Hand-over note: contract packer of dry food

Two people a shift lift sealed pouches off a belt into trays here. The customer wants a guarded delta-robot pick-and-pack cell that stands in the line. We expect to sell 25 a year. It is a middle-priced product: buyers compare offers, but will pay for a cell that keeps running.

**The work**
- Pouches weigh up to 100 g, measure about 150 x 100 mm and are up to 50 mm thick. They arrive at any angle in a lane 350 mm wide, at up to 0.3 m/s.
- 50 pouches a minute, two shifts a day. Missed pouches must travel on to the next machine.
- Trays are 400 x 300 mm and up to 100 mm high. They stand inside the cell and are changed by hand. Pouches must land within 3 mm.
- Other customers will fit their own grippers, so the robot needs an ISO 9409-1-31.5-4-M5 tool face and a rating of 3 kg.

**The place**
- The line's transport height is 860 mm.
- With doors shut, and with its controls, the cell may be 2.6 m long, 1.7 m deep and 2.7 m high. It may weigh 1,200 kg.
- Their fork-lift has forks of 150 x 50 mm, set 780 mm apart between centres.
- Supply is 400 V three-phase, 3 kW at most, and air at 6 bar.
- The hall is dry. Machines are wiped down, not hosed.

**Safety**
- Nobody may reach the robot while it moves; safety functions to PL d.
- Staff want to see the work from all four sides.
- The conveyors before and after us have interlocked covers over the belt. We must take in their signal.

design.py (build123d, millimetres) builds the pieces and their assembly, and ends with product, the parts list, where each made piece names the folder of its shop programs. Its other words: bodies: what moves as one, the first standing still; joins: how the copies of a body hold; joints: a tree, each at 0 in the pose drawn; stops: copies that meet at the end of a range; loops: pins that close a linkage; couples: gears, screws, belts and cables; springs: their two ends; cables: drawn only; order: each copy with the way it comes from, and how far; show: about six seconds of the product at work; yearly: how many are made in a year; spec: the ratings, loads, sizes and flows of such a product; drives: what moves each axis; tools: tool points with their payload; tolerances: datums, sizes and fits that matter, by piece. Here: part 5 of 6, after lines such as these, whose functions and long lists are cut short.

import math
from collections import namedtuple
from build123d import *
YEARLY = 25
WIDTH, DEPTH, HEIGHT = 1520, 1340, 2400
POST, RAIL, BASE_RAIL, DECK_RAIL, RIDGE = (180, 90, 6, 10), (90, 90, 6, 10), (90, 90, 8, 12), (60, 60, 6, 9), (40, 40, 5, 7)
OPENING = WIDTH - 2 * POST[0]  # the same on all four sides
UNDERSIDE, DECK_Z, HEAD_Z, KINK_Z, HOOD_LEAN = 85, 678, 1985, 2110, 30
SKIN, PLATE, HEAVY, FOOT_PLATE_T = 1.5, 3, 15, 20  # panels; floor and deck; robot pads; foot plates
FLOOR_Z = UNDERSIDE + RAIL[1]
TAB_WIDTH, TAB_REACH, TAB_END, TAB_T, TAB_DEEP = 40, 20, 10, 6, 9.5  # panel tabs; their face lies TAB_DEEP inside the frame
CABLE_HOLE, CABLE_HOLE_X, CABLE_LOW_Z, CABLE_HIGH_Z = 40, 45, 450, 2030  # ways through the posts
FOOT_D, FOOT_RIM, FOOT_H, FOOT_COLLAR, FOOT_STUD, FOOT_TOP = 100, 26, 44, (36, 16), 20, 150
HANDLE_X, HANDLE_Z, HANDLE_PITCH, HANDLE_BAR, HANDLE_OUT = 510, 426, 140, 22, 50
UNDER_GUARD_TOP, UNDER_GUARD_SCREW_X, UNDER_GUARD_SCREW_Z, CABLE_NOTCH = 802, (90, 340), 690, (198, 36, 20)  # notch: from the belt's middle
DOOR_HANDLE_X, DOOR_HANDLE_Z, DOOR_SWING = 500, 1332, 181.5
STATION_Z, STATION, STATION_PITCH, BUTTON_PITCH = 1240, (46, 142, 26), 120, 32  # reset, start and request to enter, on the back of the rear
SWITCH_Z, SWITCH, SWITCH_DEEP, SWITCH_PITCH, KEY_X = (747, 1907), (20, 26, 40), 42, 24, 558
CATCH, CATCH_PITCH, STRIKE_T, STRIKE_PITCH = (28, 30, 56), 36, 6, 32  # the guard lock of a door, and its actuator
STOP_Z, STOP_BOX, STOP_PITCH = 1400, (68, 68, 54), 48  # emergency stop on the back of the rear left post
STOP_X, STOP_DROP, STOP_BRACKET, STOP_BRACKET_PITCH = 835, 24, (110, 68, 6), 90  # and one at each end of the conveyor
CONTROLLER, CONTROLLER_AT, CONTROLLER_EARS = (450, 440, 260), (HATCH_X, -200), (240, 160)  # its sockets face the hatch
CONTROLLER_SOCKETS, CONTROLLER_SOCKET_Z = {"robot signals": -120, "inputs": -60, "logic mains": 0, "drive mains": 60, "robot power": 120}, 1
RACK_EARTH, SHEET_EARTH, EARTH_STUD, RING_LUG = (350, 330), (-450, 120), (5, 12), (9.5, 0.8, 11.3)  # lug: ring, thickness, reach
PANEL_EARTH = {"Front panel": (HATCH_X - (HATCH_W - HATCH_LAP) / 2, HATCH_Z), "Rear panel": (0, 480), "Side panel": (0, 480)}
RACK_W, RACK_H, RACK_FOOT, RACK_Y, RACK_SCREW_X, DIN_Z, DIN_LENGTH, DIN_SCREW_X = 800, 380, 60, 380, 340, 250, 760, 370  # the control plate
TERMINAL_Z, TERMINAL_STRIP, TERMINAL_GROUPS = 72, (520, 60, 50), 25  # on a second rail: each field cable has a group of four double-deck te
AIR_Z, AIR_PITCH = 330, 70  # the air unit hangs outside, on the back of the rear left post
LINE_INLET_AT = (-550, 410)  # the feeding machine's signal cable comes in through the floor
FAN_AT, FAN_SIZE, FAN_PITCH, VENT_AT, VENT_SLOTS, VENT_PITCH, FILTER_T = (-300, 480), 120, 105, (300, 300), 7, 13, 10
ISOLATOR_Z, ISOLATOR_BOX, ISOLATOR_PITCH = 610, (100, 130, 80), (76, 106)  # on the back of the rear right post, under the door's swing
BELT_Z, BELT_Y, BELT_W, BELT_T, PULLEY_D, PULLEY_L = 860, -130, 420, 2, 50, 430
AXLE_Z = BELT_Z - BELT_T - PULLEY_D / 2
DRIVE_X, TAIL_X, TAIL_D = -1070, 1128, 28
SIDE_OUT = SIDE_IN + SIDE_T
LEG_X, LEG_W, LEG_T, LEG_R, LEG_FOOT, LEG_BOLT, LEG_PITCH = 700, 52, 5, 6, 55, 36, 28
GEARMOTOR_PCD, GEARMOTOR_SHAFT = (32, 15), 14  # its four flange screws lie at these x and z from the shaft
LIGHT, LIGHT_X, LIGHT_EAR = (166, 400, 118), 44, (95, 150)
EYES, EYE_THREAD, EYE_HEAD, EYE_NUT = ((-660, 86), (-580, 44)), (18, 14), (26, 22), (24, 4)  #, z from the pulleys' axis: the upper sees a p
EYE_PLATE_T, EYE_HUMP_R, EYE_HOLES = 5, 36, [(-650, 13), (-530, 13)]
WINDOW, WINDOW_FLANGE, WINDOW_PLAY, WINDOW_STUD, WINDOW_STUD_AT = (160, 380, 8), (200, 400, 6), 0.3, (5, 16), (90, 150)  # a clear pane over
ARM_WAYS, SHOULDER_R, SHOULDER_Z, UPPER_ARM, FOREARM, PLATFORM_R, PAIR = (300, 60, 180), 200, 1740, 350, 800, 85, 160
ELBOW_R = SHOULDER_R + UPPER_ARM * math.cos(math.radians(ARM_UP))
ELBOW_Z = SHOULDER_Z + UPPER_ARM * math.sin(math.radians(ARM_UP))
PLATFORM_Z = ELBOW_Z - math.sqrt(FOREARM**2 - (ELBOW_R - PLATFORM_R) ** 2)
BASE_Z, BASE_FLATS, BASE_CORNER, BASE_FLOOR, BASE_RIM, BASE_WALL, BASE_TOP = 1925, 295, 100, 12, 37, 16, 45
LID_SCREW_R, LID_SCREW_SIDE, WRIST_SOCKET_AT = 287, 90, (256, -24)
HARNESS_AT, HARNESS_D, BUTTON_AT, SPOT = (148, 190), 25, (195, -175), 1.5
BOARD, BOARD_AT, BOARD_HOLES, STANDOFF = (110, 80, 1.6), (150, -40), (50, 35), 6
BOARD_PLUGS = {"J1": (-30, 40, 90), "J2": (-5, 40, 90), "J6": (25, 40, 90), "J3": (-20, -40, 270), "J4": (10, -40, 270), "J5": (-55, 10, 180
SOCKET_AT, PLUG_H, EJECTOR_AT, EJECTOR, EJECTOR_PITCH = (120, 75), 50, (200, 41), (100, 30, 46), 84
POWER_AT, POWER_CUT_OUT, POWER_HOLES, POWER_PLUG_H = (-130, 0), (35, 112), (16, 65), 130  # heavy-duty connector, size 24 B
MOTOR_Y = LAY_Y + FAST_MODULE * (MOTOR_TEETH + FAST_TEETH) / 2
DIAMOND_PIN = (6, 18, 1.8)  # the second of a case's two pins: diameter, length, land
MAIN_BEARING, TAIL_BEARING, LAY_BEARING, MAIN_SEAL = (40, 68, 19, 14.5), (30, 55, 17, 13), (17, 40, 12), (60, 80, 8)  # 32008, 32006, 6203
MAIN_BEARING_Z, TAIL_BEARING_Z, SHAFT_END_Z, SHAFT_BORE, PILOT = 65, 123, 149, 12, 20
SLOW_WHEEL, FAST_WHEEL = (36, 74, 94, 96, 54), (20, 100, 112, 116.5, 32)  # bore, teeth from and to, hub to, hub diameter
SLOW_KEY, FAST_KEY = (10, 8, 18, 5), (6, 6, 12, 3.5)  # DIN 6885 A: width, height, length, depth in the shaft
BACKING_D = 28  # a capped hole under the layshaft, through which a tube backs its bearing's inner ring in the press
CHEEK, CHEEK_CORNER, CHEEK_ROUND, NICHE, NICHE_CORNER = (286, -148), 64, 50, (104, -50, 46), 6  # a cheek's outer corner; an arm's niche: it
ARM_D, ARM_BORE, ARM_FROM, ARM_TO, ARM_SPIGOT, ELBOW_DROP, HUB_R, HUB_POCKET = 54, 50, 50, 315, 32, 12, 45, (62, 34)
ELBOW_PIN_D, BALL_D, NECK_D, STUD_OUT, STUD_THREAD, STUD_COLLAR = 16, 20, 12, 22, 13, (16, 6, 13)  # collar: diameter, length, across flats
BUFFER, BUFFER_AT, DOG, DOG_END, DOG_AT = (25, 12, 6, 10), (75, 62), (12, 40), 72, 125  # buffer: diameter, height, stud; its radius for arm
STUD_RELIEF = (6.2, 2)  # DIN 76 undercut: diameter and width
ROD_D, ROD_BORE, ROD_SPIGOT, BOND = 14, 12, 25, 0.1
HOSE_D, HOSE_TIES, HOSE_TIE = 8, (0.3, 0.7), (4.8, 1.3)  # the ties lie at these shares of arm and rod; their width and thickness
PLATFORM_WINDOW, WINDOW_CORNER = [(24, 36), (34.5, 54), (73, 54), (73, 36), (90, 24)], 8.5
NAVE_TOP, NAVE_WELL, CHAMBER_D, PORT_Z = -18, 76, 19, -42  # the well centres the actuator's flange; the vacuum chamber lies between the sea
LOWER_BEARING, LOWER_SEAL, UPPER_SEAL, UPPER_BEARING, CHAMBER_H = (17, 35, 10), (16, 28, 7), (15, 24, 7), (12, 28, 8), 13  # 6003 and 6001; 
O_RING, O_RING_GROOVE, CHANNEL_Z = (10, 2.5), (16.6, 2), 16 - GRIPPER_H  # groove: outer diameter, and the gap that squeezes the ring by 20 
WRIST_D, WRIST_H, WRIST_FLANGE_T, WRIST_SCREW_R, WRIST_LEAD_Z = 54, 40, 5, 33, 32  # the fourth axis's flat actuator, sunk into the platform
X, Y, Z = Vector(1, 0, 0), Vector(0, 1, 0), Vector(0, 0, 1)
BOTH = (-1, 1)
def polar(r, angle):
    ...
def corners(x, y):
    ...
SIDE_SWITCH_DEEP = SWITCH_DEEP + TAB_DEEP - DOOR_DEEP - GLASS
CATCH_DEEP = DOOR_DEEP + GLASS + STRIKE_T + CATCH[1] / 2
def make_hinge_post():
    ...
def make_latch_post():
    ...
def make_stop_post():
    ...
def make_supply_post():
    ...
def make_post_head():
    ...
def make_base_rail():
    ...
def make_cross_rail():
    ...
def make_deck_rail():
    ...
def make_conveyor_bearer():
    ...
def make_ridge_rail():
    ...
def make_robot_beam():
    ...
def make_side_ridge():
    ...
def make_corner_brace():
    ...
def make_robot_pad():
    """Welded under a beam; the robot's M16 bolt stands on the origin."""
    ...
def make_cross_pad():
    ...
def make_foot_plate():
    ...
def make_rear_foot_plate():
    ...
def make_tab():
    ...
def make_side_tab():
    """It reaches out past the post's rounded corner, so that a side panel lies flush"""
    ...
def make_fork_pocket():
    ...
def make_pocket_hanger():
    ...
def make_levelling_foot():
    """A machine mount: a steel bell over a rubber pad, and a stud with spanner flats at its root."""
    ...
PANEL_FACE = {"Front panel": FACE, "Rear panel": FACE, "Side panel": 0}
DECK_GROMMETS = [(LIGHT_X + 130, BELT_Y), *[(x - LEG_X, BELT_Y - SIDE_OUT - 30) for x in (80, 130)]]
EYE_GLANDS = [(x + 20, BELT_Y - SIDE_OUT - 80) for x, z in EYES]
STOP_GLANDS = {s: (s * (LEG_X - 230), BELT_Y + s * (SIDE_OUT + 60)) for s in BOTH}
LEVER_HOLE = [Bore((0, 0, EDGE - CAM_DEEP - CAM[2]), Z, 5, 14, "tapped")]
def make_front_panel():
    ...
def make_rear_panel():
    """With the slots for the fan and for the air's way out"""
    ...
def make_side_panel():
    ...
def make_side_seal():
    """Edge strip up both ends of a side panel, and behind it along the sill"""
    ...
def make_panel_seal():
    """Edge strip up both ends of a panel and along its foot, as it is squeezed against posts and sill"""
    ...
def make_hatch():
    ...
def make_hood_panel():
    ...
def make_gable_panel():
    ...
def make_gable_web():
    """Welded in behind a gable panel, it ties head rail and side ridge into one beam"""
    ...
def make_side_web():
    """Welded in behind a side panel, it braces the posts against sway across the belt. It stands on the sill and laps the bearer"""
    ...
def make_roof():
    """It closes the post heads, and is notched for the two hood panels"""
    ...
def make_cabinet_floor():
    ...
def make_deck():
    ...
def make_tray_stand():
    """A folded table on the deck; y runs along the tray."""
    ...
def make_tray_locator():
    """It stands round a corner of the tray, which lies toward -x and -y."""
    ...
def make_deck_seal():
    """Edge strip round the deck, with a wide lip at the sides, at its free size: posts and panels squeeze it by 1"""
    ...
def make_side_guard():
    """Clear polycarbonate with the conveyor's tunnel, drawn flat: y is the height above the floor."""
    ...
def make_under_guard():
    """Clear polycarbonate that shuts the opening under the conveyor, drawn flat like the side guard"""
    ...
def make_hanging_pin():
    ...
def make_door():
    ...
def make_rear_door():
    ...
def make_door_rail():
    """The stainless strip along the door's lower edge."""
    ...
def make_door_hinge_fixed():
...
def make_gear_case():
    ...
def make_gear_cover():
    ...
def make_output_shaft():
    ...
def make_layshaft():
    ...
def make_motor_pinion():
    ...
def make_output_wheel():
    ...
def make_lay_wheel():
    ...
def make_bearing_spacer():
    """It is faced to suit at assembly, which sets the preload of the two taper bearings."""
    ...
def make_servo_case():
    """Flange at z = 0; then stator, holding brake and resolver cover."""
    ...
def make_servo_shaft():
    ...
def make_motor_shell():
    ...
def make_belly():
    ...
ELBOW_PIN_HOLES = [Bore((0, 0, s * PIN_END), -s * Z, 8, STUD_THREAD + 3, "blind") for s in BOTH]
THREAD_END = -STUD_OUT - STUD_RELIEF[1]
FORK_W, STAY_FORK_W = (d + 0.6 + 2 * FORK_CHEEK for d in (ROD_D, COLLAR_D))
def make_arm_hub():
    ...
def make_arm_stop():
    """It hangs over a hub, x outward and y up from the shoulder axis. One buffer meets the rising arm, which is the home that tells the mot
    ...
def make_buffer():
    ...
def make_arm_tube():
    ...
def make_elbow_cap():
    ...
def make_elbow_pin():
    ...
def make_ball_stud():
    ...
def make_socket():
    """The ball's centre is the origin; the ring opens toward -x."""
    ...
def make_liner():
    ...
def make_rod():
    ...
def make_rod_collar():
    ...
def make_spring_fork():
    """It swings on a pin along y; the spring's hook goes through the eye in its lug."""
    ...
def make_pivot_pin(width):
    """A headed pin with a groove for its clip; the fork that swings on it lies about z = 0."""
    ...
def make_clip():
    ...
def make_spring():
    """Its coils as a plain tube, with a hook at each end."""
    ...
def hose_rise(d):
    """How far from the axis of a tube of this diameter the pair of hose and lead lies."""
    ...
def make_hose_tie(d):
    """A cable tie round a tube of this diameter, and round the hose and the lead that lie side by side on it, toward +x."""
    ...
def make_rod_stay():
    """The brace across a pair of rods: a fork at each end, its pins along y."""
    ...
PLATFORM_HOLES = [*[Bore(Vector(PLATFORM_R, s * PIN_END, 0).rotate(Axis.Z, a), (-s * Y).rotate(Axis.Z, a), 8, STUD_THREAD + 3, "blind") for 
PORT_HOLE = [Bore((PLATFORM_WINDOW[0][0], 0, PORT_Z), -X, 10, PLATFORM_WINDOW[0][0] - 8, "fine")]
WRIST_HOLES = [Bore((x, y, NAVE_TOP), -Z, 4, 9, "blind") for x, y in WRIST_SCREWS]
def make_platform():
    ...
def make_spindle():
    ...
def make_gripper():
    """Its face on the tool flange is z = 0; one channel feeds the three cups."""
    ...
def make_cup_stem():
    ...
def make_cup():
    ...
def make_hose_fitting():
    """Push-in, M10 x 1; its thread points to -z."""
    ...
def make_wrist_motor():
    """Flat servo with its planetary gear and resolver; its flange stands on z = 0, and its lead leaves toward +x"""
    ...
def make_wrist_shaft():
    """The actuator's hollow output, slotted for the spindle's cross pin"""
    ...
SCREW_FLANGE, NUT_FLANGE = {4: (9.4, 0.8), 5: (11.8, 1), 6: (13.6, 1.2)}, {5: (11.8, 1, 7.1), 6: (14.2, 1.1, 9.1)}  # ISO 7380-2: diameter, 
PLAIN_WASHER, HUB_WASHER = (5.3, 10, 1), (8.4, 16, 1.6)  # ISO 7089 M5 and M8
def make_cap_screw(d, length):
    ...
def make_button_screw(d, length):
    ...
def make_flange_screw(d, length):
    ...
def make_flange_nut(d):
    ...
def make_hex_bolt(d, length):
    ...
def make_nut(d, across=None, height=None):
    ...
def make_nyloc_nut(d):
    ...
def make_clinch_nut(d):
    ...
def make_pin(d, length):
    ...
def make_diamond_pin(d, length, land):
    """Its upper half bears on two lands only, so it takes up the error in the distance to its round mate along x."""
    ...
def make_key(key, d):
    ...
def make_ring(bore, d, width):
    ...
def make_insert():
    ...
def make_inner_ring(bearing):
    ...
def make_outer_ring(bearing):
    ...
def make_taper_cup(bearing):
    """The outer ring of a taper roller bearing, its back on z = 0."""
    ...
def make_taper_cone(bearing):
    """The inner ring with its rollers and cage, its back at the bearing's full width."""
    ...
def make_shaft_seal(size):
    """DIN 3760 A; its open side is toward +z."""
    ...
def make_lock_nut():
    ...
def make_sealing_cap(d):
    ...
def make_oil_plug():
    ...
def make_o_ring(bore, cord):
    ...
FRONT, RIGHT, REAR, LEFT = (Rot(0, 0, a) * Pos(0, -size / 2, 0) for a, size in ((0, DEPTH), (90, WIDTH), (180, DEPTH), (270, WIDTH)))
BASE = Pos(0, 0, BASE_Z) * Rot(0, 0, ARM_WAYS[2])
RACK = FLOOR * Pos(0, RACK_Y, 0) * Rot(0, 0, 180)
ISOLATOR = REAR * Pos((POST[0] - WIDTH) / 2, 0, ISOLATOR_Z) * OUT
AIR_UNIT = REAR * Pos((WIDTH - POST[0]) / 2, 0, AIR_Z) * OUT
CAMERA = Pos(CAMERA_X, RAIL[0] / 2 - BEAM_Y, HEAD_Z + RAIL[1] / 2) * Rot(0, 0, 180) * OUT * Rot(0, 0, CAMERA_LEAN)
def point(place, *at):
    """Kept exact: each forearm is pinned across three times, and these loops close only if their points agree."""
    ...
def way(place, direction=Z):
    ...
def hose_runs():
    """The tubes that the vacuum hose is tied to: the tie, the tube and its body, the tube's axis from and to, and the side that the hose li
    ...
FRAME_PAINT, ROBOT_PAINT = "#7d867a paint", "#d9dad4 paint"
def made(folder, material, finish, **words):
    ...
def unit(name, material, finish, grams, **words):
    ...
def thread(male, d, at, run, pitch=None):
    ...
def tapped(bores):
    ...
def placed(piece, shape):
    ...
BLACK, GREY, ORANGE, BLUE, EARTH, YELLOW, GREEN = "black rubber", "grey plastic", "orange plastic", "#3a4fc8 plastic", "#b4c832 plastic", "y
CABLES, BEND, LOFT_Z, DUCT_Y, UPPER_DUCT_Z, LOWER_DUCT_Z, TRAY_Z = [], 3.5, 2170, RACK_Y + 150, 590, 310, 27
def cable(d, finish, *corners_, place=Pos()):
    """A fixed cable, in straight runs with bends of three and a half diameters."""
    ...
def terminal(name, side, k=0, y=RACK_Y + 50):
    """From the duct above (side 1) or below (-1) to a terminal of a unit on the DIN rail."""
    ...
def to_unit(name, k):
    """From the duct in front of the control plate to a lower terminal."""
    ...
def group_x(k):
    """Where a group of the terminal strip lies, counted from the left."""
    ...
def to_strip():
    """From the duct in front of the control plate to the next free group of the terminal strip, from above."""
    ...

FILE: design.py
def from_strip(k):
    """From under a group of the terminal strip up to the duct."""
    x, y, low = group_x(k), RACK_Y + 20, FLOOR_Z + PLATE + 12
    return [(x, y, FLOOR_Z + PLATE + TERMINAL_Z - TERMINAL_STRIP[1] / 2), (x, y, low), (x, DUCT_Y, low), (x, DUCT_Y, LOWER_DUCT_Z)]


def socket(name, dz=0):
    """Out of a socket of the controller, toward the hatch."""
    x, y, z = CONTROLLER_AT[0] + CONTROLLER_SOCKETS[name], CONTROLLER_AT[1] - CONTROLLER[1] / 2 - 20, FLOOR_Z + PLATE + CONTROLLER_SOCKET_Z + dz
    return [(x, y, z), (x, y - 100 + dz, z)]


def from_socket(name, dz=0):
    """And on, over the controller and the control plate."""
    mouth, (x, y, z) = socket(name, dz)
    return [mouth, (x, y, z), (x, y, UPPER_DUCT_Z), (x, RACK_Y - 100, UPPER_DUCT_Z)]


def down_post(i, j, dx=0, dz=0):
    """Down the post at the corner (i, j), and out of its lower hole to the duct."""
    x, y, z = i * (WIDTH / 2 - POST[0] / 2 - CABLE_HOLE_X) + dx, j * (DEPTH - POST[1]) / 2, CABLE_LOW_Z + dz
    return [(x, y, z + 90), (x, y, z), (x, DUCT_Y, z), (x, DUCT_Y, LOWER_DUCT_Z)]


def from_loft(at, i, j, dx=0, dz=0):
    """From a point under the roof into the upper hole of a post, and down it."""
    rest = down_post(i, j, dx, dz)
    x, y, inner = *rest[0][:2], j * (OPENING / 2 - 75)
    return [(*at[:2], LOFT_Z), (x, inner, LOFT_Z), (x, inner, CABLE_HIGH_Z + dz), (x, y, CABLE_HIGH_Z + dz), *rest[1:]]


def lay_mains_cables():
    inlet = lambda down: point(ISOLATOR, 0, -ISOLATOR_BOX[1] / 2 - 22 - down, ISOLATOR_BOX[2] / 2)
    into_post = lambda dx: [point(ISOLATOR, dx, y, z) for y, z in ((0, 0), (0, -POST[1] / 2))]
    cable(12, BLACK, inlet(300), inlet(0))
    cable(10, GREY, *into_post(3), *down_post(1, 1, 10)[1:], *to_unit("Breaker", 0))
    for d, first, k, second, n in ((10, "Breaker", -2, "Contactor", 2), (8, "Breaker", 2, "Branch breaker", 0)):
        cable(d, GREY, *terminal(first, 1, k)[::-1], *terminal(second, 1, n))
    for k, name in ((-2, "Power supply"), (2, "Inverter")):
        cable(8, GREY, *terminal("Branch breaker", -1, k)[::-1], *terminal(name, -1, -3))
    cable(8, GREY, *from_socket("logic mains"), *terminal("Breaker", 1))
    cable(10, GREY, *from_socket("drive mains"), *terminal("Contactor", 1, -2))
    block = lambda side, k: terminal("Earth block", side, k, RACK_Y + 20)
    cable(4, EARTH, *into_post(-6), *down_post(1, 1, 5, 11)[1:], *to_unit("Earth block", 4))
    cable(4, EARTH, *from_socket("drive mains", 30), *block(1, -5))
    for name, k in (("Power supply", -3), ("Inverter", 5)):
        cable(4, EARTH, *terminal(name, 1, 3)[::-1], *block(1, k))
    reach = RING_LUG[2]
    lug = point(RACK, RACK_EARTH[0], -2, RACK_EARTH[1] + reach)
    cable(4, EARTH, lug, *[(lug[0], RACK_Y + 20, z) for z in (lug[2] + 20, UPPER_DUCT_Z)], *block(1, -4))
    for k, (face, name) in enumerate(((FRONT, "Front panel"), (LEFT, "Side panel"), (REAR, "Rear panel"), (RIGHT, "Side panel"))):  # each with a slack loop, to set its panel aside
        x, z = PANEL_EARTH[name]
        loop = [point(face, x + dx, PANEL_FACE[name] + SKIN + y, z + dz) for dx, y, dz in ((0, 2, reach), (0, 2, 50), (0, 40, 50), (0, 40, -180), (-50, 70, -180), (-50, 70, UPPER_DUCT_Z - z))]
        cable(4, EARTH, *loop, *block(1, k))
    x, y = SHEET_EARTH
    cable(4, EARTH, (x + reach, y, DECK_Z - PLATE - 2), (x + 90, y, DECK_Z - PLATE - 2), (x + 90, y, UPPER_DUCT_Z), *block(1, -1))
    cable(4, EARTH, (x + reach, y, FLOOR_Z + PLATE + 2), (x + 35, y, FLOOR_Z + PLATE + 2), (x + 35, DUCT_Y, FLOOR_Z + PLATE + 2), (x + 35, DUCT_Y, LOWER_DUCT_Z), *to_unit("Earth block", -4))


def lay_cabinet_cables():
    for first, k, second, n in (("Power supply", 3, "Fuse block", 2), ("Fuse block", 1, "PLC", -8), ("Fuse block", 0, "Safety relay", -5.5), ("PLC", 6, "Safety relay", -4.5), ("Safety relay", 4.5, "Contactor", -1)):
        cable(5, GREY, *terminal(first, -1, k)[::-1], *terminal(second, -1, n))
    for d, finish, group, name, k in ((5, GREY, 1, "Fuse block", -2), (8, GREY, 3, "PLC", 2), *[(8, YELLOW, group, "Safety relay", k) for group, k in ((5, -3), (8, -1), (16, 1), (20, 3))]):
        cable(d, finish, *from_strip(group), *to_unit(name, k))
    cable(4, GREY, *terminal("PLC", 1, 4)[::-1], *terminal("Inverter", 1))
    cable(6, GREY, *from_socket("inputs"), *terminal("PLC", 1))
    cable(5, YELLOW, *from_socket("inputs", 30), *terminal("Safety relay", 1, -2))  # safe torque off
    cable(5, YELLOW, *terminal("Safety relay", 1, 2)[::-1], *terminal("Inverter", 1, -3))
    fan = [point(REAR, FAN_AT[0] + dx, TAB_DEEP + y, FAN_AT[1] + dz) for dx, y, dz in ((FAN_SIZE / 2, 19, 0), (100, 19, 0), (100, 19, -180), (150, 70, -180), (150, 70, UPPER_DUCT_Z - FAN_AT[1]))]
    cable(4, BLACK, *fan, *terminal("Fuse block", 1))  # plugged at the fan, with a slack loop
    cable(6, YELLOW, (*LINE_INLET_AT, UNDERSIDE), (*LINE_INLET_AT, LOWER_DUCT_Z), (LINE_INLET_AT[0], DUCT_Y, LOWER_DUCT_Z), *to_strip())
    air = lambda x, y, z: point(AIR_UNIT, x, y, z)
    cable(8, BLUE, air(60, -200, 30), air(60, 0, 30), air(25, 0, 30))  # from the plant
    way_out = down_post(-1, 1, 4, -6)[1:]
    cable(4, BLACK, air(-6, 0, 0), air(-6, 0, -30), air(-6, way_out[0][2] - AIR_Z, -30), *way_out, *to_strip())
    inlet = Vector(point(BASE, EJECTOR_AT[0] - EJECTOR_PITCH / 2 + 5, EJECTOR_AT[1], BASE_RIM + PLATE + 30))
    way_down = from_loft(tuple(inlet + 32 * X), -1, 1, -10)[:4]
    cable(8, BLUE, inlet, inlet + 32 * X, *way_down, (*way_down[-1][:2], CABLE_LOW_Z + 200), *[air(4, y, -POST[1] / 2) for y in (CABLE_LOW_Z + 50 - AIR_Z, 0)], air(4, 0, 0))
    for top, i, off, k in ((point(BASE, *EJECTOR_AT, BASE_RIM + PLATE + EJECTOR[2]), -1, 6, -2), (point(CAMERA, 0, 35, 24), 1, 0, -4)):
        cable(6, BLACK, top, *from_loft(top, i, -1, off, off), *to_unit("PLC", k))
    for name, d, finish, at, height, i, dx in (("robot power", 16, ORANGE, POWER_AT, POWER_PLUG_H, 1, -6), ("robot signals", 8, GREEN, SOCKET_AT, PLUG_H, -1, 0)):
        top, (mouth, before) = point(BASE, *at, BASE_RIM + PLATE + height), socket(name)
        way_down = from_loft(top, i, 1, dx)[:-2]
        cable(d, finish, top, *way_down, (way_down[-1][0], before[1] - 20, CABLE_LOW_Z), (before[0], before[1] - 20, before[2]), mouth)


def lay_guard_cables():
    side_switch = lambda s: [(s * (WIDTH / 2 - SIDE_SWITCH_DEEP), y, SWITCH_Z[0]) for y in (POST[1], POST[1] / 2)]
    station = lambda z: [((WIDTH - POST[0]) / 2, y, z) for y in (0, POST[1] / 2)]
    lock = [(OPENING / 2 + x, CATCH_DEEP, DOOR_HANDLE_Z) for x in (0, 60)]
    for face, s in ((FRONT, 1), (REAR, -1)):
        ways = [*[[(OPENING / 2 + x, SWITCH_DEEP, z) for x in (0, 60)] for z in SWITCH_Z], lock, side_switch(1), *[station(STATION_Z), station(STOP_Z)] * (s < 0)]
        for inward, i, aside in [*[(inward, s, polar(12, 45 * n)) for n, inward in enumerate(ways)], (side_switch(-1), -s, (5, -11))]:
            start, corner = (point(face, *at) for at in inward)
            cable(4, YELLOW, start, corner, (*corner[:2], corner[2] - 40), *down_post(i, -s, *aside), *to_strip())


def lay_conveyor_cables():
    under = lambda gland: [(*gland, UPPER_DUCT_Z), (gland[0], DUCT_Y, UPPER_DUCT_Z)]
    light, power, encoder = DECK_GROMMETS
    box_x, box_y, box_z = DRIVE_X + 65, BELT_Y - SIDE_OUT - 20, AXLE_Z - 65
    cable(6, BLACK, (LIGHT_X + LIGHT[0] / 2, BELT_Y, DECK_Z + 60), (*light, DECK_Z + 60), *under(light), *terminal("Fuse block", 1, 2))
    for d, gland, s, end in ((9, power, -1, ("Inverter", 1, -1.5)), (6, encoder, 1, ("PLC", 1, -6))):
        y, z = BELT_Y - CABLE_NOTCH[0] + 7 * s, UNDER_GUARD_TOP - CABLE_NOTCH[2] / 2
        cable(d, BLACK, (box_x, box_y + 10 * s, box_z), (box_x + 25, box_y + 10 * s, box_z), (box_x + 100, y, z), (gland[0], y, z), (*gland, z), *under(gland), *terminal(*end))
    into_strip = lambda gland: [*under(gland), (gland[0], DUCT_Y, LOWER_DUCT_Z), *to_strip()]
    for (x, z), gland in zip(EYES, EYE_GLANDS):
        cable(6, BLACK, (x, BELT_Y - SIDE_OUT - EYE_PLATE_T - EYE_HEAD[1], AXLE_Z + z), (x, gland[1], AXLE_Z + z), (*gland, box_z), *into_strip(gland))
    for s, gland in STOP_GLANDS.items():
        edge, y, z = s * (LEG_X + LEG_W / 2 + 11), BELT_Y + s * (SIDE_OUT + 11), AXLE_Z - STOP_DROP
        cable(6, YELLOW, (s * (STOP_X - STOP_BOX[0] / 2), y, z), (edge, y, z), (edge, y, z - 50), (edge, gland[1], z - 50), (*gland, z - 50), *into_strip(gland))

def lay_base_cables():
    """In the tray of the robot's base, from its two sockets and the resolver board."""
    level = lambda *points: [(x, y, TRAY_Z) for x, y in points]
    beside = lambda at, to: tuple(Vector(at) + (Vector(to) - Vector(at)).normalized() * 10)[:2]
    from_power = lambda y: [(POWER_AT[0], POWER_AT[1] + y, z) for z in (BASE_RIM + PLATE + 12, TRAY_Z)]

    def plug(name, rise=30):
        x, y, turn = BOARD_PLUGS[name]
        mouth, out = Vector(BOARD_AT[0] + x, BOARD_AT[1] + y, SPOT_Z + STANDOFF + BOARD[2] + 3), Vector(polar(1, turn))
        return [mouth, mouth + out * 6, (*tuple(mouth + out * rise)[:2], TRAY_Z)]

    motors = [around([(HARNESS_AT[0], HARNESS_AT[1] + s * 5)]) for s in BOTH]
    motor_top = SHOULDER_Z + MOTOR_Y + 13 - BASE_Z
    for k, (contacts, power_way, name, signal_way) in enumerate(((42, [(-70, 130)], "J2", []), (14, [], "J3", [(40, -110), (-190, -110)]), (-42, [], "J4", []))):
        down = lambda at: [(*at, TRAY_Z), (*at, motor_top)]
        cable(6, ORANGE, *from_power(contacts), *level(*power_way), *down(motors[0][k]), place=BASE)
        cable(4, GREEN, *plug(name), *level(*signal_way), *down(motors[1][k]), place=BASE)
    up = lambda aside: [(WRIST_SOCKET_AT[0] + aside, WRIST_SOCKET_AT[1] + y, z) for y, z in ((36, BASE_FLOOR + 4), (0, BASE_FLOOR + 4), (0, BASE_RIM + PLATE - 9))]
    cable(4, ORANGE, *from_power(-14), *level((-60, -14), (40, 45), (WRIST_SOCKET_AT[0] + 3, 45)), *up(3), place=BASE)
    cable(4, GREEN, *plug("J5"), *level((65, 36), (WRIST_SOCKET_AT[0] - 3, 36)), *up(-3), place=BASE)
    cable(4, GREEN, *plug("J1")[:2], (*SOCKET_AT, BASE_FLOOR + 4), (*SOCKET_AT, BASE_RIM + PLATE - 9), place=BASE)
    cable(3, BLACK, *plug("J6", 26), *level((222, 26), (222, -120), beside(BUTTON_AT, (222, -120))), place=BASE)


def lay_arm_lines():
    """The vacuum hose and the fourth motor's lead, side by side: in a loop from the lid into the niche of arm 3, round its shoulder axis, along the arm, round its elbow, and down the rod to the platform."""
    arm, side, niche = Rot(0, 0, ARM_WAYS[2]), -PAIR / 2, NICHE[1] + HOSE_D
    at = lambda body, r, y, z, run: [body, point(arm, r, y, z), way(arm, Vector(run).normalized())]

    def paired(s, body, r, y, z, run):
        apart = Vector(run).cross(Y).normalized() * s * HOSE_D / 2
        return at(body, r + apart.X, y, z + apart.Z, run)

    def beside(s, run, d, share, gap=0):
        body, start, end, out = hose_runs()[run][2:]
        along = (end - start).normalized()
        return [body, point(Pos(start + share * (end - start) + out * (hose_rise(d) + gap) + out.cross(along) * s * HOSE_D / 2)), way(Pos(), along)]

    def upper(s):
        loop = [(BASE_FLATS + 65, BASE_Z + 20, -Z), (BASE_FLATS, BASE_Z - 35, (-1, 0, -0.3)), (SHOULDER_R - 35, SHOULDER_Z + 40, (-0.2, 0, -1)), (SHOULDER_R, SHOULDER_Z - 5, (1, 0, 0.1))]
        elbow = [paired(s, "upper arm 3", ELBOW_R - 10, -ARM_D / 2 - 11, ELBOW_Z + 26, (1, 0, 0.2)), paired(s, "rod 3a", ELBOW_R + 55, -50, ELBOW_Z - 55, (-0.1, -0.2, -1))]
        return [*[paired(s, "frame", r, niche, z, run) for r, z, run in loop], *[beside(s, 0, ARM_D, share) for share in HOSE_TIES], *elbow]

    lower = lambda s: [beside(s, 1, ROD_D, share, gap) for share, gap in ((HOSE_TIES[0], 0), (0.5, 10), (HOSE_TIES[1], 0), (0.88, 11))]
    lid_z, fitting = BASE_Z + BASE_RIM + PLATE, (PLATFORM_WINDOW[0][0] + 20, 0, PLATFORM_Z + PORT_Z)
    CABLES.append({"d": HOSE_D, "finish": BLACK, "through": [at("frame", EJECTOR_AT[0] + EJECTOR_PITCH / 2 - 5, EJECTOR_AT[1], lid_z + 30, X), *upper(-1), lower(-1)[0]]})
    under = [at("platform", PLATFORM_R + 50, side + 30, PLATFORM_Z - 15, (-0.2, 0.6, -1)), at("platform", PLATFORM_R, 0, fitting[2], -X), at("platform", *fitting, -X)]
    CABLES.append({"d": HOSE_D, "finish": BLUE, "through": [*lower(-1), *under]})
    lead_z = PLATFORM_Z + NAVE_TOP + WRIST_LEAD_Z
    plug = [at("frame", *WRIST_SOCKET_AT, lid_z + PLUG_H, Z), at("frame", BASE_FLATS + 15, niche + HOSE_D, lid_z + PLUG_H + 45, X)]
    over = [at("platform", PLATFORM_R + 48, side + 40, lead_z + 14, (-0.4, 1, -0.6)), at("platform", PLATFORM_R - 10, 0, lead_z, -X), at("platform", WRIST_D / 2 + 8, 0, lead_z, -X)]
    CABLES.append({"d": HOSE_D, "finish": BLACK, "through": [*plug, *upper(1), *lower(1), *over]})


for lay in (lay_mains_cables, lay_cabinet_cables, lay_guard_cables, lay_conveyor_cables, lay_base_cables, lay_arm_lines):
    lay()


if __name__ == "__main__":
    assembly = Compound(children=[
        *placed("Hinge post", make_hinge_post()),  # Hinge post
        *placed("Latch post", make_latch_post()),  # Latch post
        *placed("Stop post", make_stop_post()),  # Stop post
        *placed("Post head", make_post_head()),  # Post head
        *placed("Base rail", make_base_rail()),  # Base rail
        *placed("Cross rail", make_cross_rail()),  # Cross rail
        *placed("Deck rail", make_deck_rail()),  # Deck rail
        *placed("Conveyor bearer", make_conveyor_bearer()),  # Conveyor bearer
        *placed("Ridge rail", make_ridge_rail()),  # Ridge rail
        *placed("Side ridge", make_side_ridge()),  # Side ridge
        *placed("Robot beam", make_robot_beam()),  # Robot beam
        *placed("Corner brace", make_corner_brace()),  # Corner brace
        *placed("Foot plate", make_foot_plate()),  # Foot plate
        *placed("Rear foot plate", make_rear_foot_plate()),  # Rear foot plate
        *placed("Robot pad", make_robot_pad()),  # Robot pad
        *placed("Cross pad", make_cross_pad()),  # Cross pad
        *placed("Tab", make_tab()),  # Tab
        *placed("Side tab", make_side_tab()),  # Side tab
        *placed("Pocket hanger", make_pocket_hanger()),  # Pocket hanger
        *placed("Roof", make_roof()),  # Roof
        *placed("Cabinet floor", make_cabinet_floor()),  # Cabinet floor
        *placed("Fork pocket", make_fork_pocket()),  # Fork pocket
        *placed("Gable panel", make_gable_panel()),  # Gable panel
        *placed("Side panel", make_side_panel()),  # Side panel
        *placed("Control plate", make_control_plate()),  # Control plate
        *placed("Conveyor leg", make_conveyor_leg()),  # Conveyor leg
        *placed("Front panel", make_front_panel()),  # Front panel
        *placed("Rear panel", make_rear_panel()),  # Rear panel
        *placed("Hatch", make_hatch()),  # Hatch
        *placed("Hood panel", make_hood_panel()),  # Hood panel
        *placed("Deck", make_deck()),  # Deck
        *placed("Door rail", make_door_rail()),  # Door rail
        *placed("Slider bed", make_slider_bed()),  # Slider bed
        *placed("Eye bracket", make_eye_bracket()),  # Eye bracket
        *placed("Door", make_door()),  # Door
        *placed("Rear door", make_rear_door()),  # Rear door
        *placed("Latch cam", make_latch_cam()),  # Latch cam
        *placed("Keeper", make_keeper()),  # Keeper
        *placed("Side guard", make_side_guard()),  # Side guard
        *placed("Side rail", make_side_rail()),  # Side rail
        *placed("Take-up block", make_take_up_block()),  # Take-up block
        *placed("Drive pulley", make_drive_pulley()),  # Drive pulley
        *placed("Tail pulley", make_tail_pulley()),  # Tail pulley
        *placed("Tail axle", make_tail_axle()),  # Tail axle
        *placed("Robot base", make_robot_base()),  # Robot base
        *placed("Gear case", make_gear_case()),  # Gear case
        *placed("Gear cover", make_gear_cover()),  # Gear cover
        *placed("Base lid", make_base_lid()),  # Base lid
        *placed("Board cover", make_board_cover()),  # Board cover
        *placed("Motor shell", make_motor_shell()),  # Motor shell
        *placed("Belly", make_belly()),  # Belly
        *placed("Resolver board", make_resolver_board()),  # Resolver board
        *placed("Output shaft", make_output_shaft()),  # Output shaft
        *placed("Bearing spacer", make_bearing_spacer()),  # Bearing spacer
        *placed("Output wheel", make_output_wheel()),  # Output wheel
        *placed("Lay wheel", make_lay_wheel()),  # Lay wheel
        *placed("Layshaft", make_layshaft()),  # Layshaft
        *placed("Motor pinion", make_motor_pinion()),  # Motor pinion
        *placed("Arm hub", make_arm_hub()),  # Arm hub
        *placed("Elbow cap", make_elbow_cap()),  # Elbow cap
        *placed("Socket", make_socket()),  # Socket
        *placed("Platform", make_platform()),  # Platform
        *placed("Elbow pin", make_elbow_pin()),  # Elbow pin
        *placed("Ball stud", make_ball_stud()),  # Ball stud
        *placed("Rod collar", make_rod_collar()),  # Rod collar
        *placed("Liner", make_liner()),  # Liner
        *placed("Spring fork", make_spring_fork()),  # Spring fork
        *placed("Rod stay", make_rod_stay()),  # Rod stay
        *placed("Spring", make_spring()),  # Spring
        *placed("Spindle", make_spindle()),  # Spindle
        *placed("Gripper", make_gripper()),  # Gripper
        *placed("Supply post", make_supply_post()),  # Supply post
        *placed("Under guard", make_under_guard()),  # Under guard
        *placed("Bed window", make_bed_window()),  # Bed window
        *placed("Stop bracket", make_stop_bracket()),  # Stop bracket
        *placed("Arm stop", make_arm_stop()),  # Arm stop
        *placed("Side web", make_side_web()),  # Side web
        *placed("Gable web", make_gable_web()),  # Gable web
        *placed("Tray stand", make_tray_stand()),  # Tray stand
        *placed("Tray locator", make_tray_locator()),  # Tray locator
        *placed("Inlet tunnel", make_inlet_tunnel()),  # Inlet tunnel
        *placed("Outlet tunnel", make_outlet_tunnel()),  # Outlet tunnel
        *placed("Levelling foot", make_levelling_foot()),  # Levelling foot
        *placed("Handle", make_handle()),  # Handle
        *placed("Swing latch", make_latch_plate()),  # Swing latch
        *placed("Latch lever", make_latch_lever()),  # Latch lever
        *placed("Button station", make_button_station()),  # Button station
        *placed("Door switch", make_door_switch()),  # Door switch
        *placed("Switch key", make_switch_key()),  # Switch key
        *placed("Door catch", make_door_catch()),  # Door catch
        *placed("Door strike", make_door_strike()),  # Door strike
        *placed("Door hinge", make_door_hinge_fixed()),  # Door hinge
        *placed("Door hinge leaf", make_door_hinge_moving()),  # Door hinge leaf
        *placed("Hood hinge", make_hood_hinge_fixed()),  # Hood hinge
        *placed("Hood hinge leaf", make_hood_hinge_moving()),  # Hood hinge leaf
        *placed("Guard knob", make_guard_knob()),  # Guard knob
        *placed("Hanging pin", make_hanging_pin()),  # Hanging pin
        *placed("Panel seal", make_panel_seal()),  # Panel seal
        *placed("Side seal", make_side_seal()),  # Side seal
        *placed("Deck seal", make_deck_seal()),  # Deck seal
        *placed("Stop station", make_stop_station()),  # Stop station
        *placed("Controller", make_controller()),  # Controller
        *placed("DIN rail", make_din_rail()),  # DIN rail
        *placed("Power supply", din_unit("Power supply")),  # Power supply
        *placed("PLC", din_unit("PLC")),  # PLC
        *placed("Safety relay", din_unit("Safety relay")),  # Safety relay
        *placed("Contactor", din_unit("Contactor")),  # Contactor
        *placed("Inverter", din_unit("Inverter")),  # Inverter
        *placed("Earth block", din_unit("Earth block")),  # Earth block
        *placed("Breaker", din_unit("Breaker")),  # Breaker
        *placed("Branch breaker", din_unit("Branch breaker")),  # Branch breaker
        *placed("Fuse block", din_unit("Fuse block")),  # Fuse block
        *placed("Terminal strip", din_unit("Terminal strip")),  # Terminal strip
        *placed("Air unit", make_air_unit()),  # Air unit
        *placed("Fan", make_fan()),  # Fan
        *placed("Filter", make_filter()),  # Filter
        *placed("Isolator", make_isolator()),  # Isolator
        *placed("Earth stud", make_pin(*EARTH_STUD)),  # Earth stud
        *placed("Window stud", make_pin(*WINDOW_STUD)),  # Window stud
        *placed("Ring lug", make_ring_lug()),  # Ring lug
        *placed("Grommet", make_grommet()),  # Grommet
        *placed("Arm tie", make_hose_tie(ARM_D)),  # Arm tie
        *placed("Rod tie", make_hose_tie(ROD_D)),  # Rod tie
        *placed("Plain washer M5", make_ring(*PLAIN_WASHER)),  # Plain washer M5
        *placed("Plain washer M8", make_ring(*HUB_WASHER)),  # Plain washer M8
        *placed("Flange nut M5", make_flange_nut(5)),  # Flange nut M5
        *placed("Flange nut M6", make_flange_nut(6)),  # Flange nut M6
        *placed("Flange screw M4x12", make_flange_screw(4, 12)),  # Flange screw M4x12
        *placed("Flange screw M5x12", make_flange_screw(5, 12)),  # Flange screw M5x12
        *placed("Flange screw M6x16", make_flange_screw(6, 16)),  # Flange screw M6x16
        *placed("Gland", make_gland()),  # Gland
        *placed("Harness socket", make_harness_socket()),  # Harness socket
        *placed("Wrist socket", make_harness_socket()),  # Wrist socket
        *placed("Power socket", make_power_socket()),  # Power socket
        *placed("Hole plug", make_hole_plug()),  # Hole plug
        *placed("Gland nut", make_nut(20, 24, 3.5)),  # Gland nut
        *placed("Backlight", make_backlight()),  # Backlight
        *placed("Camera", make_camera()),  # Camera
        *placed("Photocell", make_photocell()),  # Photocell
        *placed("Pouch photocell", make_photocell()),  # Pouch photocell
        *placed("Photocell nut", make_nut(EYE_THREAD[0], *EYE_NUT)),  # Photocell nut
        *placed("Belt", make_belt()),  # Belt
        *placed("Gearmotor", make_gearmotor_case()),  # Gearmotor
        *placed("Gearmotor shaft", make_gearmotor_shaft()),  # Gearmotor shaft
        *placed("Servo case", make_servo_case()),  # Servo case
        *placed("Servo shaft", make_servo_shaft()),  # Servo shaft
        *placed("Wrist motor", make_wrist_motor()),  # Wrist motor
        *placed("Wrist shaft", make_wrist_shaft()),  # Wrist shaft
        *placed("Brake button", make_brake_button()),  # Brake button
        *placed("Button nut", make_nut(16, 19, 3)),  # Button nut
        *placed("Standoff", make_standoff()),  # Standoff
        *placed("Ejector", make_ejector()),  # Ejector
        *placed("Arm tube", make_arm_tube()),  # Arm tube
        *placed("Rod", make_rod()),  # Rod
        *placed("Buffer", make_buffer()),  # Buffer
        *placed("Fork pin", make_pivot_pin(FORK_W)),  # Fork pin
        *placed("Stay pin", make_pivot_pin(STAY_FORK_W)),  # Stay pin
        *placed("Clip", make_clip()),  # Clip
        *placed("Hose fitting", make_hose_fitting()),  # Hose fitting
        *placed("Insert", make_insert()),  # Insert
        *placed("Cup stem", make_cup_stem()),  # Cup stem
        *placed("Cup", make_cup()),  # Cup
        *placed("32008 outer ring", make_taper_cup(MAIN_BEARING)),  # 32008 outer ring
        *placed("32008 inner ring", make_taper_cone(MAIN_BEARING)),  # 32008 inner ring
        *placed("32006 outer ring", make_taper_cup(TAIL_BEARING)),  # 32006 outer ring
        *placed("32006 inner ring", make_taper_cone(TAIL_BEARING)),  # 32006 inner ring
        *placed("6203 outer ring", make_outer_ring(LAY_BEARING)),  # 6203 outer ring
        *placed("6203 inner ring", make_inner_ring(LAY_BEARING)),  # 6203 inner ring
        *placed("6002 outer ring", make_outer_ring(DRIVE_BEARING)),  # 6002 outer ring
        *placed("6002 inner ring", make_inner_ring(DRIVE_BEARING)),  # 6002 inner ring
        *placed("6901 outer ring", make_outer_ring(TAIL_PULLEY_BEARING)),  # 6901 outer ring
        *placed("6901 inner ring", make_inner_ring(TAIL_PULLEY_BEARING)),  # 6901 inner ring
        *placed("6003 outer ring", make_outer_ring(LOWER_BEARING)),  # 6003 outer ring
        *placed("6003 inner ring", make_inner_ring(LOWER_BEARING)),  # 6003 inner ring
        *placed("6001 outer ring", make_outer_ring(UPPER_BEARING)),  # 6001 outer ring
        *placed("6001 inner ring", make_inner_ring(UPPER_BEARING)),  # 6001 inner ring
        *placed("Shaft seal 60", make_shaft_seal(MAIN_SEAL)),  # Shaft seal 60
        *placed("Shaft seal 15", make_shaft_seal(UPPER_SEAL)),  # Shaft seal 15
        *placed("Shaft seal 16", make_shaft_seal(LOWER_SEAL)),  # Shaft seal 16
        *placed("Sealing cap", make_sealing_cap(TAIL_BEARING[1])),  # Sealing cap
        *placed("Layshaft cap", make_sealing_cap(BACKING_D)),  # Layshaft cap
        *placed("Lock nut", make_lock_nut()),  # Lock nut
        *placed("Support ring", make_ring(LAY_BEARING[0], 24, 1.5)),  # Support ring
        *placed("Oil plug", make_oil_plug()),  # Oil plug
        *placed("O-ring", make_o_ring(*O_RING)),  # O-ring
        *placed("Key 10x8", make_key(SLOW_KEY, SLOW_WHEEL[0])),  # Key 10x8
        *placed("Key 6x6", make_key(FAST_KEY, FAST_WHEEL[0])),  # Key 6x6
        *placed("Key 5x5", make_key(DRIVE_KEY, GEARMOTOR_SHAFT)),  # Key 5x5
        *placed("Spring pin 4x18", make_pin(4, 18)),  # Spring pin 4x18
        *placed("Spring pin 3x22", make_pin(3, 22)),  # Spring pin 3x22
        *placed("Spring pin 3x6", make_pin(3, 6)),  # Spring pin 3x6
        *placed("Spring pin 3x14", make_pin(3, 14)),  # Spring pin 3x14
        *placed("Bolt M6x16", make_hex_bolt(6, 16)),  # Bolt M6x16
        *placed("Bolt M6x35", make_hex_bolt(6, 35)),  # Bolt M6x35
        *placed("Bolt M8x16", make_hex_bolt(8, 16)),  # Bolt M8x16
        *placed("Bolt M16x40", make_hex_bolt(16, 40)),  # Bolt M16x40
        *placed("Button screw M4x8", make_button_screw(4, 8)),  # Button screw M4x8
        *placed("Button screw M4x10", make_button_screw(4, 10)),  # Button screw M4x10
        *placed("Button screw M4x12", make_button_screw(4, 12)),  # Button screw M4x12
        *placed("Button screw M4x20", make_button_screw(4, 20)),  # Button screw M4x20
        *placed("Button screw M5x8", make_button_screw(5, 8)),  # Button screw M5x8
        *placed("Button screw M5x10", make_button_screw(5, 10)),  # Button screw M5x10
        *placed("Button screw M5x12", make_button_screw(5, 12)),  # Button screw M5x12
        *placed("Button screw M5x16", make_button_screw(5, 16)),  # Button screw M5x16
        *placed("Button screw M5x20", make_button_screw(5, 20)),  # Button screw M5x20
        *placed("Button screw M6x10", make_button_screw(6, 10)),  # Button screw M6x10
        *placed("Button screw M6x12", make_button_screw(6, 12)),  # Button screw M6x12
        *placed("Button screw M6x16", make_button_screw(6, 16)),  # Button screw M6x16
        *placed("Button screw M6x20", make_button_screw(6, 20)),  # Button screw M6x20
        *placed("Clinch nut M4", make_clinch_nut(4)),  # Clinch nut M4
        *placed("Clinch nut M5", make_clinch_nut(5)),  # Clinch nut M5
        *placed("Clinch nut M6", make_clinch_nut(6)),  # Clinch nut M6
        *placed("Dowel 5x12", make_pin(5, 12)),  # Dowel 5x12
        *placed("Dowel 6x18", make_pin(6, 18)),  # Dowel 6x18
        *placed("Diamond pin", make_diamond_pin(*DIAMOND_PIN)),  # Diamond pin
        *placed("Spring pin 12x40", make_pin(*DOG)),  # Spring pin 12x40
        *placed("Nut M20", make_nut(20)),  # Nut M20
        *placed("Nyloc nut M5", make_nyloc_nut(5)),  # Nyloc nut M5
        *placed("Screw M3x5", make_cap_screw(3, 5)),  # Screw M3x5
        *placed("Screw M4x25", make_cap_screw(4, 25)),  # Screw M4x25
        *placed("Screw M5x12", make_cap_screw(5, 12)),  # Screw M5x12
        *placed("Screw M5x16", make_cap_screw(5, 16)),  # Screw M5x16
        *placed("Screw M5x20", make_cap_screw(5, 20)),  # Screw M5x20
        *placed("Screw M6x20", make_cap_screw(6, 20)),  # Screw M6x20
        *placed("Screw M6x25", make_cap_screw(6, 25)),  # Screw M6x25
        *placed("Screw M8x20", make_cap_screw(8, 20)),  # Screw M8x20
        *placed("Screw M8x25", make_cap_screw(8, 25)),  # Screw M8x25
        *placed("Screw M8x30", make_cap_screw(8, 30)),  # Screw M8x30
        *placed("Screw M10x25", make_cap_screw(10, 25)),  # Screw M10x25
    ])

# The controller's safe zone for the tool axis: the platform reaches 125 from it, and stays 280 from the belt's openings and 120 from the doors.
SAFE_X, SAFE_Y = 345, 400
PICK_X, PLACE, CARRY, LIFT = -150, (-200, 330), 60, 190  # a pouch past the backlight and the case behind the belt, both out of the camera's sight line; the drops to carrying and to picking height
BELT_TURN, TRACK = 460, 83  # at 0.21 m/s: degrees of the drive pulley in a second, and the pouch's way in 0.4 s
CYCLE = [(PICK_X, BELT_Y, CARRY, -110, 0.8), (PICK_X - TRACK, BELT_Y, LIFT, -110, 0.4), (PICK_X - 2 * TRACK, BELT_Y, CARRY, -110, 0.4),  # x, y, drop, turn of the tool, seconds
         (*PLACE, CARRY, 110, 0.9), (*PLACE, LIFT + 75, 110, 0.5), (*PLACE, CARRY, 110, 0.5),
         (PICK_X, BELT_Y - 90, CARRY, -160, 0.8), (PICK_X - TRACK, BELT_Y - 90, LIFT, -160, 0.4), (PICK_X - 2 * TRACK, BELT_Y - 90, CARRY, -160, 0.4), (0, 0, 0, 0, 0.9)]
BELT_RUN = [round(BELT_TURN * sum(step[-1] for step in CYCLE[1:-1][:k])) for k in range(len(CYCLE))]  # the belt stands while the robot is on its way from and to its rest over the light
assert all(abs(x) <= SAFE_X and abs(y) <= SAFE_Y for x, y, *_ in CYCLE)
product = {
    "name": "Delta pick-and-pack cell for pouches",
    "yearly": YEARLY,
    "pieces": {
        "Hinge post": made("hinge_post", "structural steel S355", FRAME_PAINT),
        "Latch post": made("latch_post", "structural steel S355", FRAME_PAINT),
        "Stop post": made("stop_post", "structural steel S355", FRAME_PAINT),
        "Post head": made("post_head", "structural steel S355", FRAME_PAINT),
        "Base rail": made("base_rail", "structural steel S355", FRAME_PAINT),
        "Cross rail": made("cross_rail", "structural steel S355", FRAME_PAINT),
        "Deck rail": made("deck_rail", "structural steel S355", FRAME_PAINT),
        "Conveyor bearer": made("conveyor_bearer", "structural steel S355", FRAME_PAINT),
        "Ridge rail": made("ridge_rail", "structural steel S355", FRAME_PAINT),
        "Side ridge": made("side_ridge", "structural steel S355", FRAME_PAINT),
        "Robot beam": made("robot_beam", "structural steel S355", FRAME_PAINT),
        "Corner brace": made("corner_brace", "structural steel S355", FRAME_PAINT),
        "Foot plate": made("foot_plate", "mild steel S235", FRAME_PAINT),
        "Rear foot plate": made("rear_foot_plate", "mild steel S235", FRAME_PAINT),
        "Robot pad": made("robot_pad", "mild steel S235", FRAME_PAINT),
        "Cross pad": made("cross_pad", "mild steel S235", FRAME_PAINT),
        "Tab": made("tab", "mild steel S235", FRAME_PAINT),
        "Side tab": made("side_tab", "mild steel S235", FRAME_PAINT),
        "Pocket hanger": made("pocket_hanger", "mild steel S235", FRAME_PAINT),
        "Roof": made("roof", "mild steel S235", FRAME_PAINT),
        "Cabinet floor": made("cabinet_floor", "mild steel S235", FRAME_PAINT),
        "Fork pocket": made("fork_pocket", "structural steel S355", "#1d211d paint"),
        "Gable panel": made("gable_panel", "mild steel S235", "#6f7a64 paint"),
        "Side panel": made("side_panel", "mild steel S235", "#74785a paint"),
        "Control plate": made("control_plate", "galvanised steel DX51D", "zinc steel"),
        "Conveyor leg": made("conveyor_leg", "mild steel S235", "#3c4442 paint"),
        "Front panel": made("front_panel", "stainless steel 304", "brushed stainless steel"),
        "Rear panel": made("rear_panel", "stainless steel 304", "brushed stainless steel"),
        "Hatch": made("hatch", "stainless steel 304", "brushed stainless steel"),
        "Hood panel": made("hood_panel", "stainless steel 304", "brushed stainless steel"),
        "Deck": made("deck", "stainless steel 304", "brushed stainless steel"),
        "Door rail": made("door_rail", "stainless steel 304", "brushed stainless steel"),
        "Slider bed": made("slider_bed", "stainless steel 304", "brushed stainless steel"),
        "Eye bracket": made("eye_bracket", "mild steel S235", "#3c4442 paint"),
        "Door": made("door", "PC", "clear"),
        "Rear door": made("rear_door", "PC", "clear"),
        "Latch cam": made("latch_cam", "stainless steel 304", "stainless steel"),
        "Keeper": made("keeper", "stainless steel 303", "stainless steel"),
        "Side guard": made("side_guard", "PC", "clear"),
        "Side rail": made("side_rail", "aluminium 6061-T6", "aluminium"),
        "Take-up block": made("take_up_block", "aluminium 6061-T6", "black anodised aluminium"),
        "Drive pulley": made("drive_pulley", "stainless steel 303", "stainless steel"),
        "Tail pulley": made("tail_pulley", "stainless steel 304", "stainless steel"),
        "Tail axle": made("tail_axle", "stainless steel 303", "stainless steel"),
        "Robot base": made("robot_base", "cast iron", ROBOT_PAINT),
        "Gear case": made("gear_case", "cast iron", ROBOT_PAINT),
        "Gear cover": made("gear_cover", "cast iron", ROBOT_PAINT),
        "Base lid": made("base_lid", "aluminium 5052-H32", ROBOT_PAINT),
        "Board cover": made("board_cover", "aluminium 5052-H32", ROBOT_PAINT),
        "Motor shell": made("motor_shell", "aluminium A356", ROBOT_PAINT),
        "Belly": made("belly", "aluminium A356", ROBOT_PAINT),
        "Resolver board": made("resolver_board", "FR4", "green"),
        "Output shaft": made("output_shaft", "alloy steel 42CrMo4", "steel", threads=[thread(True, 30, (0, 0, SHAFT_END_Z), (NUT_Z - 1 - SHAFT_END_Z) * Z, 1.5), *tapped(OUTPUT_SHAFT_HOLES)]),
        "Bearing spacer": made("bearing_spacer", "steel C45", "steel"),
        "Output wheel": made("output_wheel", "case-hardening steel 16MnCr5", "steel"),
        "Lay wheel": made("lay_wheel", "case-hardening steel 16MnCr5", "steel"),
        "Layshaft": made("layshaft", "case-hardening steel 16MnCr5", "steel"),
        "Motor pinion": made("motor_pinion", "case-hardening steel 16MnCr5", "steel"),
        "Arm hub": made("arm_hub", "aluminium 6061-T6", "aluminium"),
        "Elbow cap": made("elbow_cap", "aluminium 6061-T6", "aluminium"),
        "Socket": made("socket", "aluminium 6061-T6", "aluminium"),
        "Platform": made("platform", "aluminium 6061-T6", "aluminium", threads=tapped(PLATFORM_HOLES + PORT_HOLE + WRIST_HOLES)),
        "Elbow pin": made("elbow_pin", "aluminium 7075-T6", "aluminium", threads=tapped(ELBOW_PIN_HOLES)),
        "Ball stud": made("ball_stud", "aluminium 7075-T6", "grey anodised aluminium", threads=[thread(True, 8, (0, 0, THREAD_END), (STUD_RELIEF[1] - STUD_THREAD) * Z)]),
        "Rod collar": made("rod_collar", "aluminium 6061-T6", "black anodised aluminium"),
        "Liner": made("liner", "acetal (POM)", "white plastic"),
        "Spring fork": made("spring_fork", "PA12", "white plastic"),
        "Rod stay": made("rod_stay", "PA12", "black plastic"),
        "Spring": made("spring", "stainless steel 304", "stainless steel"),
        "Spindle": made("spindle", "stainless steel 420", "stainless steel"),
        "Gripper": made("gripper", "PA12", "white paint"),
        "Supply post": made("supply_post", "structural steel S355", FRAME_PAINT),
        "Under guard": made("under_guard", "PC", "clear"),
        "Bed window": made("bed_window", "PC", "clear"),
        "Stop bracket": made("stop_bracket", "stainless steel 304", "brushed stainless steel"),
        "Arm stop": made("arm_stop", "aluminium 6061-T6", ROBOT_PAINT),
        "Side web": made("side_web", "mild steel S235", FRAME_PAINT),
        "Gable web": made("gable_web", "mild steel S235", FRAME_PAINT),
        "Tray stand": made("tray_stand", "stainless steel 304", "brushed stainless steel"),
        "Tray locator": made("tray_locator", "stainless steel 304", "brushed stainless steel"),
        "Inlet tunnel": made("inlet_tunnel", "stainless steel 304", "brushed stainless steel"),
        "Outlet tunnel": made("outlet_tunnel", "stainless steel 304", "brushed stainless steel"),
        "Levelling foot": unit("levelling foot M20 x 90, base 100 with rubber pad, 2000 kg", "steel", "blackened steel", 1100, threads=[thread(True, FOOT_STUD, (0, 0, FOOT_TOP), (FOOT_H + FOOT_COLLAR[1] - FOOT_TOP) * Z)]),
        "Handle": unit("bow handle 140 mm centres, M6 inserts", "PA6-GF30", "black plastic", 90, threads=[thread(False, 6, at, 14 * Z) for at in [(0, s * HANDLE_PITCH / 2, 0) for s in BOTH]]),
        "Swing latch": unit("swing lever latch 48 x 146 with friction brake, 22 barrel and 8 square", "PA6-GF30", "black plastic", 80),
        "Latch lever": unit("swing lever latch 48 x 146 with friction brake, 22 barrel and 8 square", "zinc", "black paint", 190, threads=tapped(LEVER_HOLE)),

        "Button station": unit("button station with three lit buttons, 24 V", "PA6-GF30", "black plastic", 220),
        "Door switch": unit("coded door switch, two channels, 24 V", "PBT-GF30", "red plastic", 45),
        "Switch key": unit("coded actuator for a door switch", "PBT-GF30", "#8c1c1c plastic", 16, threads=[thread(False, 4, at, 9 * Z) for at in [(0, s * SWITCH_PITCH / 2, 0) for s in BOTH]]),
        "Door catch": unit("solenoid guard lock, locked by spring, holds 1000 N, with two monitoring contacts and escape release, 24 V 5 W", "PA6-GF30", "black plastic", 130),
        "Door strike": unit("tongue actuator for a guard lock, two M4", "steel", "black paint", 48, threads=[thread(False, 4, (0, s * STRIKE_PITCH / 2, 0), STRIKE_T * Z) for s in BOTH]),
        "Door hinge": unit("stainless guard door hinge 100 mm", "stainless steel 304", "stainless steel", 220),
        "Door hinge leaf": unit("stainless guard door hinge 100 mm", "stainless steel 304", "stainless steel", 150),
        "Hood hinge": unit("torque hinge 50 x 56, 8 N m, with a stop at 90 degrees", "zinc", "dark grey paint", 95),
        "Hood hinge leaf": unit("torque hinge 50 x 56, 8 N m, with a stop at 90 degrees", "zinc", "dark grey paint", 50),
        "Guard knob": unit("knurled knob 28 mm, M6 x 14", "PA6", "black plastic", 16, threads=[thread(True, 6, (0, 0, 0), -14 * Z)]),
        "Hanging pin": unit("shoulder screw ISO 7379 8 x 8, M6, stainless", "stainless steel 304", "stainless steel", 10, threads=[thread(True, 6, (0, 0, 0), -11 * Z)]),
        "Panel seal": unit("self-adhesive EPDM foam edge strip 3 mm, 2.3 m", "foam", "black rubber", 8, flexible=True),
        "Side seal": unit("self-adhesive EPDM foam edge strip 3 mm, 2.4 m", "foam", "black rubber", 8, flexible=True),
        "Deck seal": unit("self-adhesive silicone foam edge strip 3 x 3, 5.5 m", "foam", "grey rubber", 15, flexible=True),
        "Stop station": unit("emergency stop station, two break contacts", "PC", "yellow plastic", 180),
        "Controller": unit("robot controller, three 400 V servo amplifiers and one for the flat actuator, brake outputs, safe torque off, safe zone and standstill monitoring (PL d) and a logic supply of its own, 3 kVA", "steel", "dark grey paint", 28500),
        "DIN rail": unit("DIN rail EN 60715 TH35 x 7.5, 760 long", "steel", "zinc steel", 270),
        "Power supply": unit("DIN rail power supply 400 V to 24 V 10 A", "PC", "grey plastic", 900),
        "PLC": unit("compact PLC 24 V with encoder input", "PC", "dark grey plastic", 500),
        "Safety relay": unit("configurable safety relay 24 V, category 3, 32 safe inputs, 8 safe outputs, 64 terminals, with guard locking and manual reset", "PC", "yellow plastic", 520),
        "Contactor": unit("safety contactor pair 400 V 12 A, 24 V coils", "PA6", "grey plastic", 550),
        "Inverter": unit("inverter 400 V 0.37 kW with safe torque off", "PC", "dark grey plastic", 900),
        "Earth block": unit("DIN rail earth terminal block, twelve ways, 4 mm2", "PA6", "#b4c832 plastic", 200),
        "Breaker": unit("circuit breaker 3 poles 400 V 16 A, curve C, in place of fuses", "PA6", "grey plastic", 375),
        "Branch breaker": unit("circuit breaker 3 poles 400 V 6 A, curve C, in place of fuses", "PA6", "grey plastic", 375),
        "Fuse block": unit("DIN rail electronic fuse 24 V, four ways, set to 2, 4, 2 and 1 A", "PA6", "grey plastic", 150),
        "Terminal strip": unit("strip of 100 double-deck spring terminals 2.5 mm2, 5.2 wide, with jumpers and end stops", "PA6", "grey plastic", 1100),
        "Air unit": unit("filter regulator 6 bar with gauge, automatic drain, silenced 24 V dump valve and pressure switch, IP65", "aluminium", "grey paint", 560),
        "Fan": unit("fan 120 x 38, 24 V 6 W", "PBT-GF30", "black plastic", 280, threads=[thread(False, 4, at, 12 * Z) for at in [(x, y, 0) for x, y in corners(FAN_PITCH / 2, FAN_PITCH / 2)]]),
        "Filter": unit("louvred fan filter 120 x 120 with mat, IP54", "ABS", "grey plastic", 70),
        "Isolator": unit("enclosed isolator switch 3 poles 400 V 25 A, lockable, IP65, with gland", "PC", "grey plastic", 480),
        "Earth stud": {"bought": "STUD M5x12"},
        "Window stud": {"bought": "STUD M5x16"},
        "Ring lug": unit("bare ring terminal 4 mm2, M5, for an earth wire", "copper", "tin", 1),
        "Grommet": unit("rubber grommet for a 40 mm hole, 40 x 32, 6 mm panel", "rubber", "black rubber", 9, flexible=True),
        "Arm tie": unit("nylon hose tie 4.8 wide, drawn round a 54 tube, an 8 hose and an 8 lead", "PA6", "white plastic", 1.8, flexible=True),
        "Rod tie": unit("nylon hose tie 4.8 wide, drawn round a 14 tube, an 8 hose and an 8 lead", "PA6", "black plastic", 0.8, flexible=True),
        "Plain washer M5": {"bought": "ISO7089 M5"},
        "Plain washer M8": {"bought": "ISO7089 M8"},
        "Flange nut M5": unit("flanged nylon-insert lock nut ISO 7043 M5", "steel", "zinc steel", 2, threads=[thread(False, 5, (0, 0, 0), NUT_FLANGE[5][2] * Z)]),
        "Flange nut M6": unit("flanged nylon-insert lock nut ISO 7043 M6", "steel", "zinc steel", 3.6, threads=[thread(False, 6, (0, 0, 0), NUT_FLANGE[6][2] * Z)]),
        "Flange screw M4x12": unit("flanged button head screw ISO 7380-2 M4 x 12", "steel", "zinc steel", 1.6, threads=[thread(True, 4, (0, 0, 0), -12 * Z)]),
        "Flange screw M5x12": unit("flanged button head screw ISO 7380-2 M5 x 12", "steel", "zinc steel", 2.7, threads=[thread(True, 5, (0, 0, 0), -12 * Z)]),
        "Flange screw M6x16": unit("flanged button head screw ISO 7380-2 M6 x 16", "steel", "zinc steel", 4.8, threads=[thread(True, 6, (0, 0, 0), -16 * Z)]),
        "Gland": unit("cable gland M20 x 1.5", "brass", "nickel", 32, threads=[thread(True, 20, (0, 0, 0), -9 * Z, 1.5)]),
        "Harness socket": unit("circular panel socket M20 x 1.5 with keyed plug, 4 poles, 60 V 4 A", "brass", "nickel", 110, threads=[thread(True, 20, (0, 0, 0), -9 * Z, 1.5)]),
        "Wrist socket": unit("circular panel socket M20 x 1.5 with keyed plug, 4 + 6 poles, 60 V 10 A", "brass", "nickel", 110, threads=[thread(True, 20, (0, 0, 0), -9 * Z, 1.5)]),
        "Power socket": unit("heavy-duty connector size 24 B, 24 poles and earth, 500 V 16 A, bulkhead housing with keyed plug", "aluminium", "grey paint", 620),
        "Hole plug": unit("rubber blanking plug for a 16 mm hole, flat head 20, 3 mm panel", "rubber", "black rubber", 0.8, flexible=True),
        "Gland nut": unit("gland lock nut M20 x 1.5", "brass", "nickel", 5, threads=[thread(False, 20, (0, 0, 0), 3.5 * Z, 1.5)]),
        "Backlight": unit("LED backlight 166 x 400 with diffuser, blue, 24 V 30 W", "acrylic", "#8fbcf5 plastic", 2600),
        "Camera": unit("vision camera with 8 mm lens, 24 V 5 W", "aluminium", "black paint", 320),
        "Photocell": unit("diffuse photocell M18 x 1, 24 V", "ABS", "#8f9640 plastic", 30, threads=[thread(True, EYE_THREAD[0], (0, 0, 0), -EYE_THREAD[1] * Z, 1)]),
        "Pouch photocell": unit("photocell with background suppression M18 x 1, 24 V", "ABS", "black plastic", 30, threads=[thread(True, EYE_THREAD[0], (0, 0, 0), -EYE_THREAD[1] * Z, 1)]),
        "Photocell nut": unit("panel nut M18 x 1", "brass", "nickel", 8, threads=[thread(False, EYE_THREAD[0], (0, 0, 0), EYE_NUT[1] * Z, 1)]),
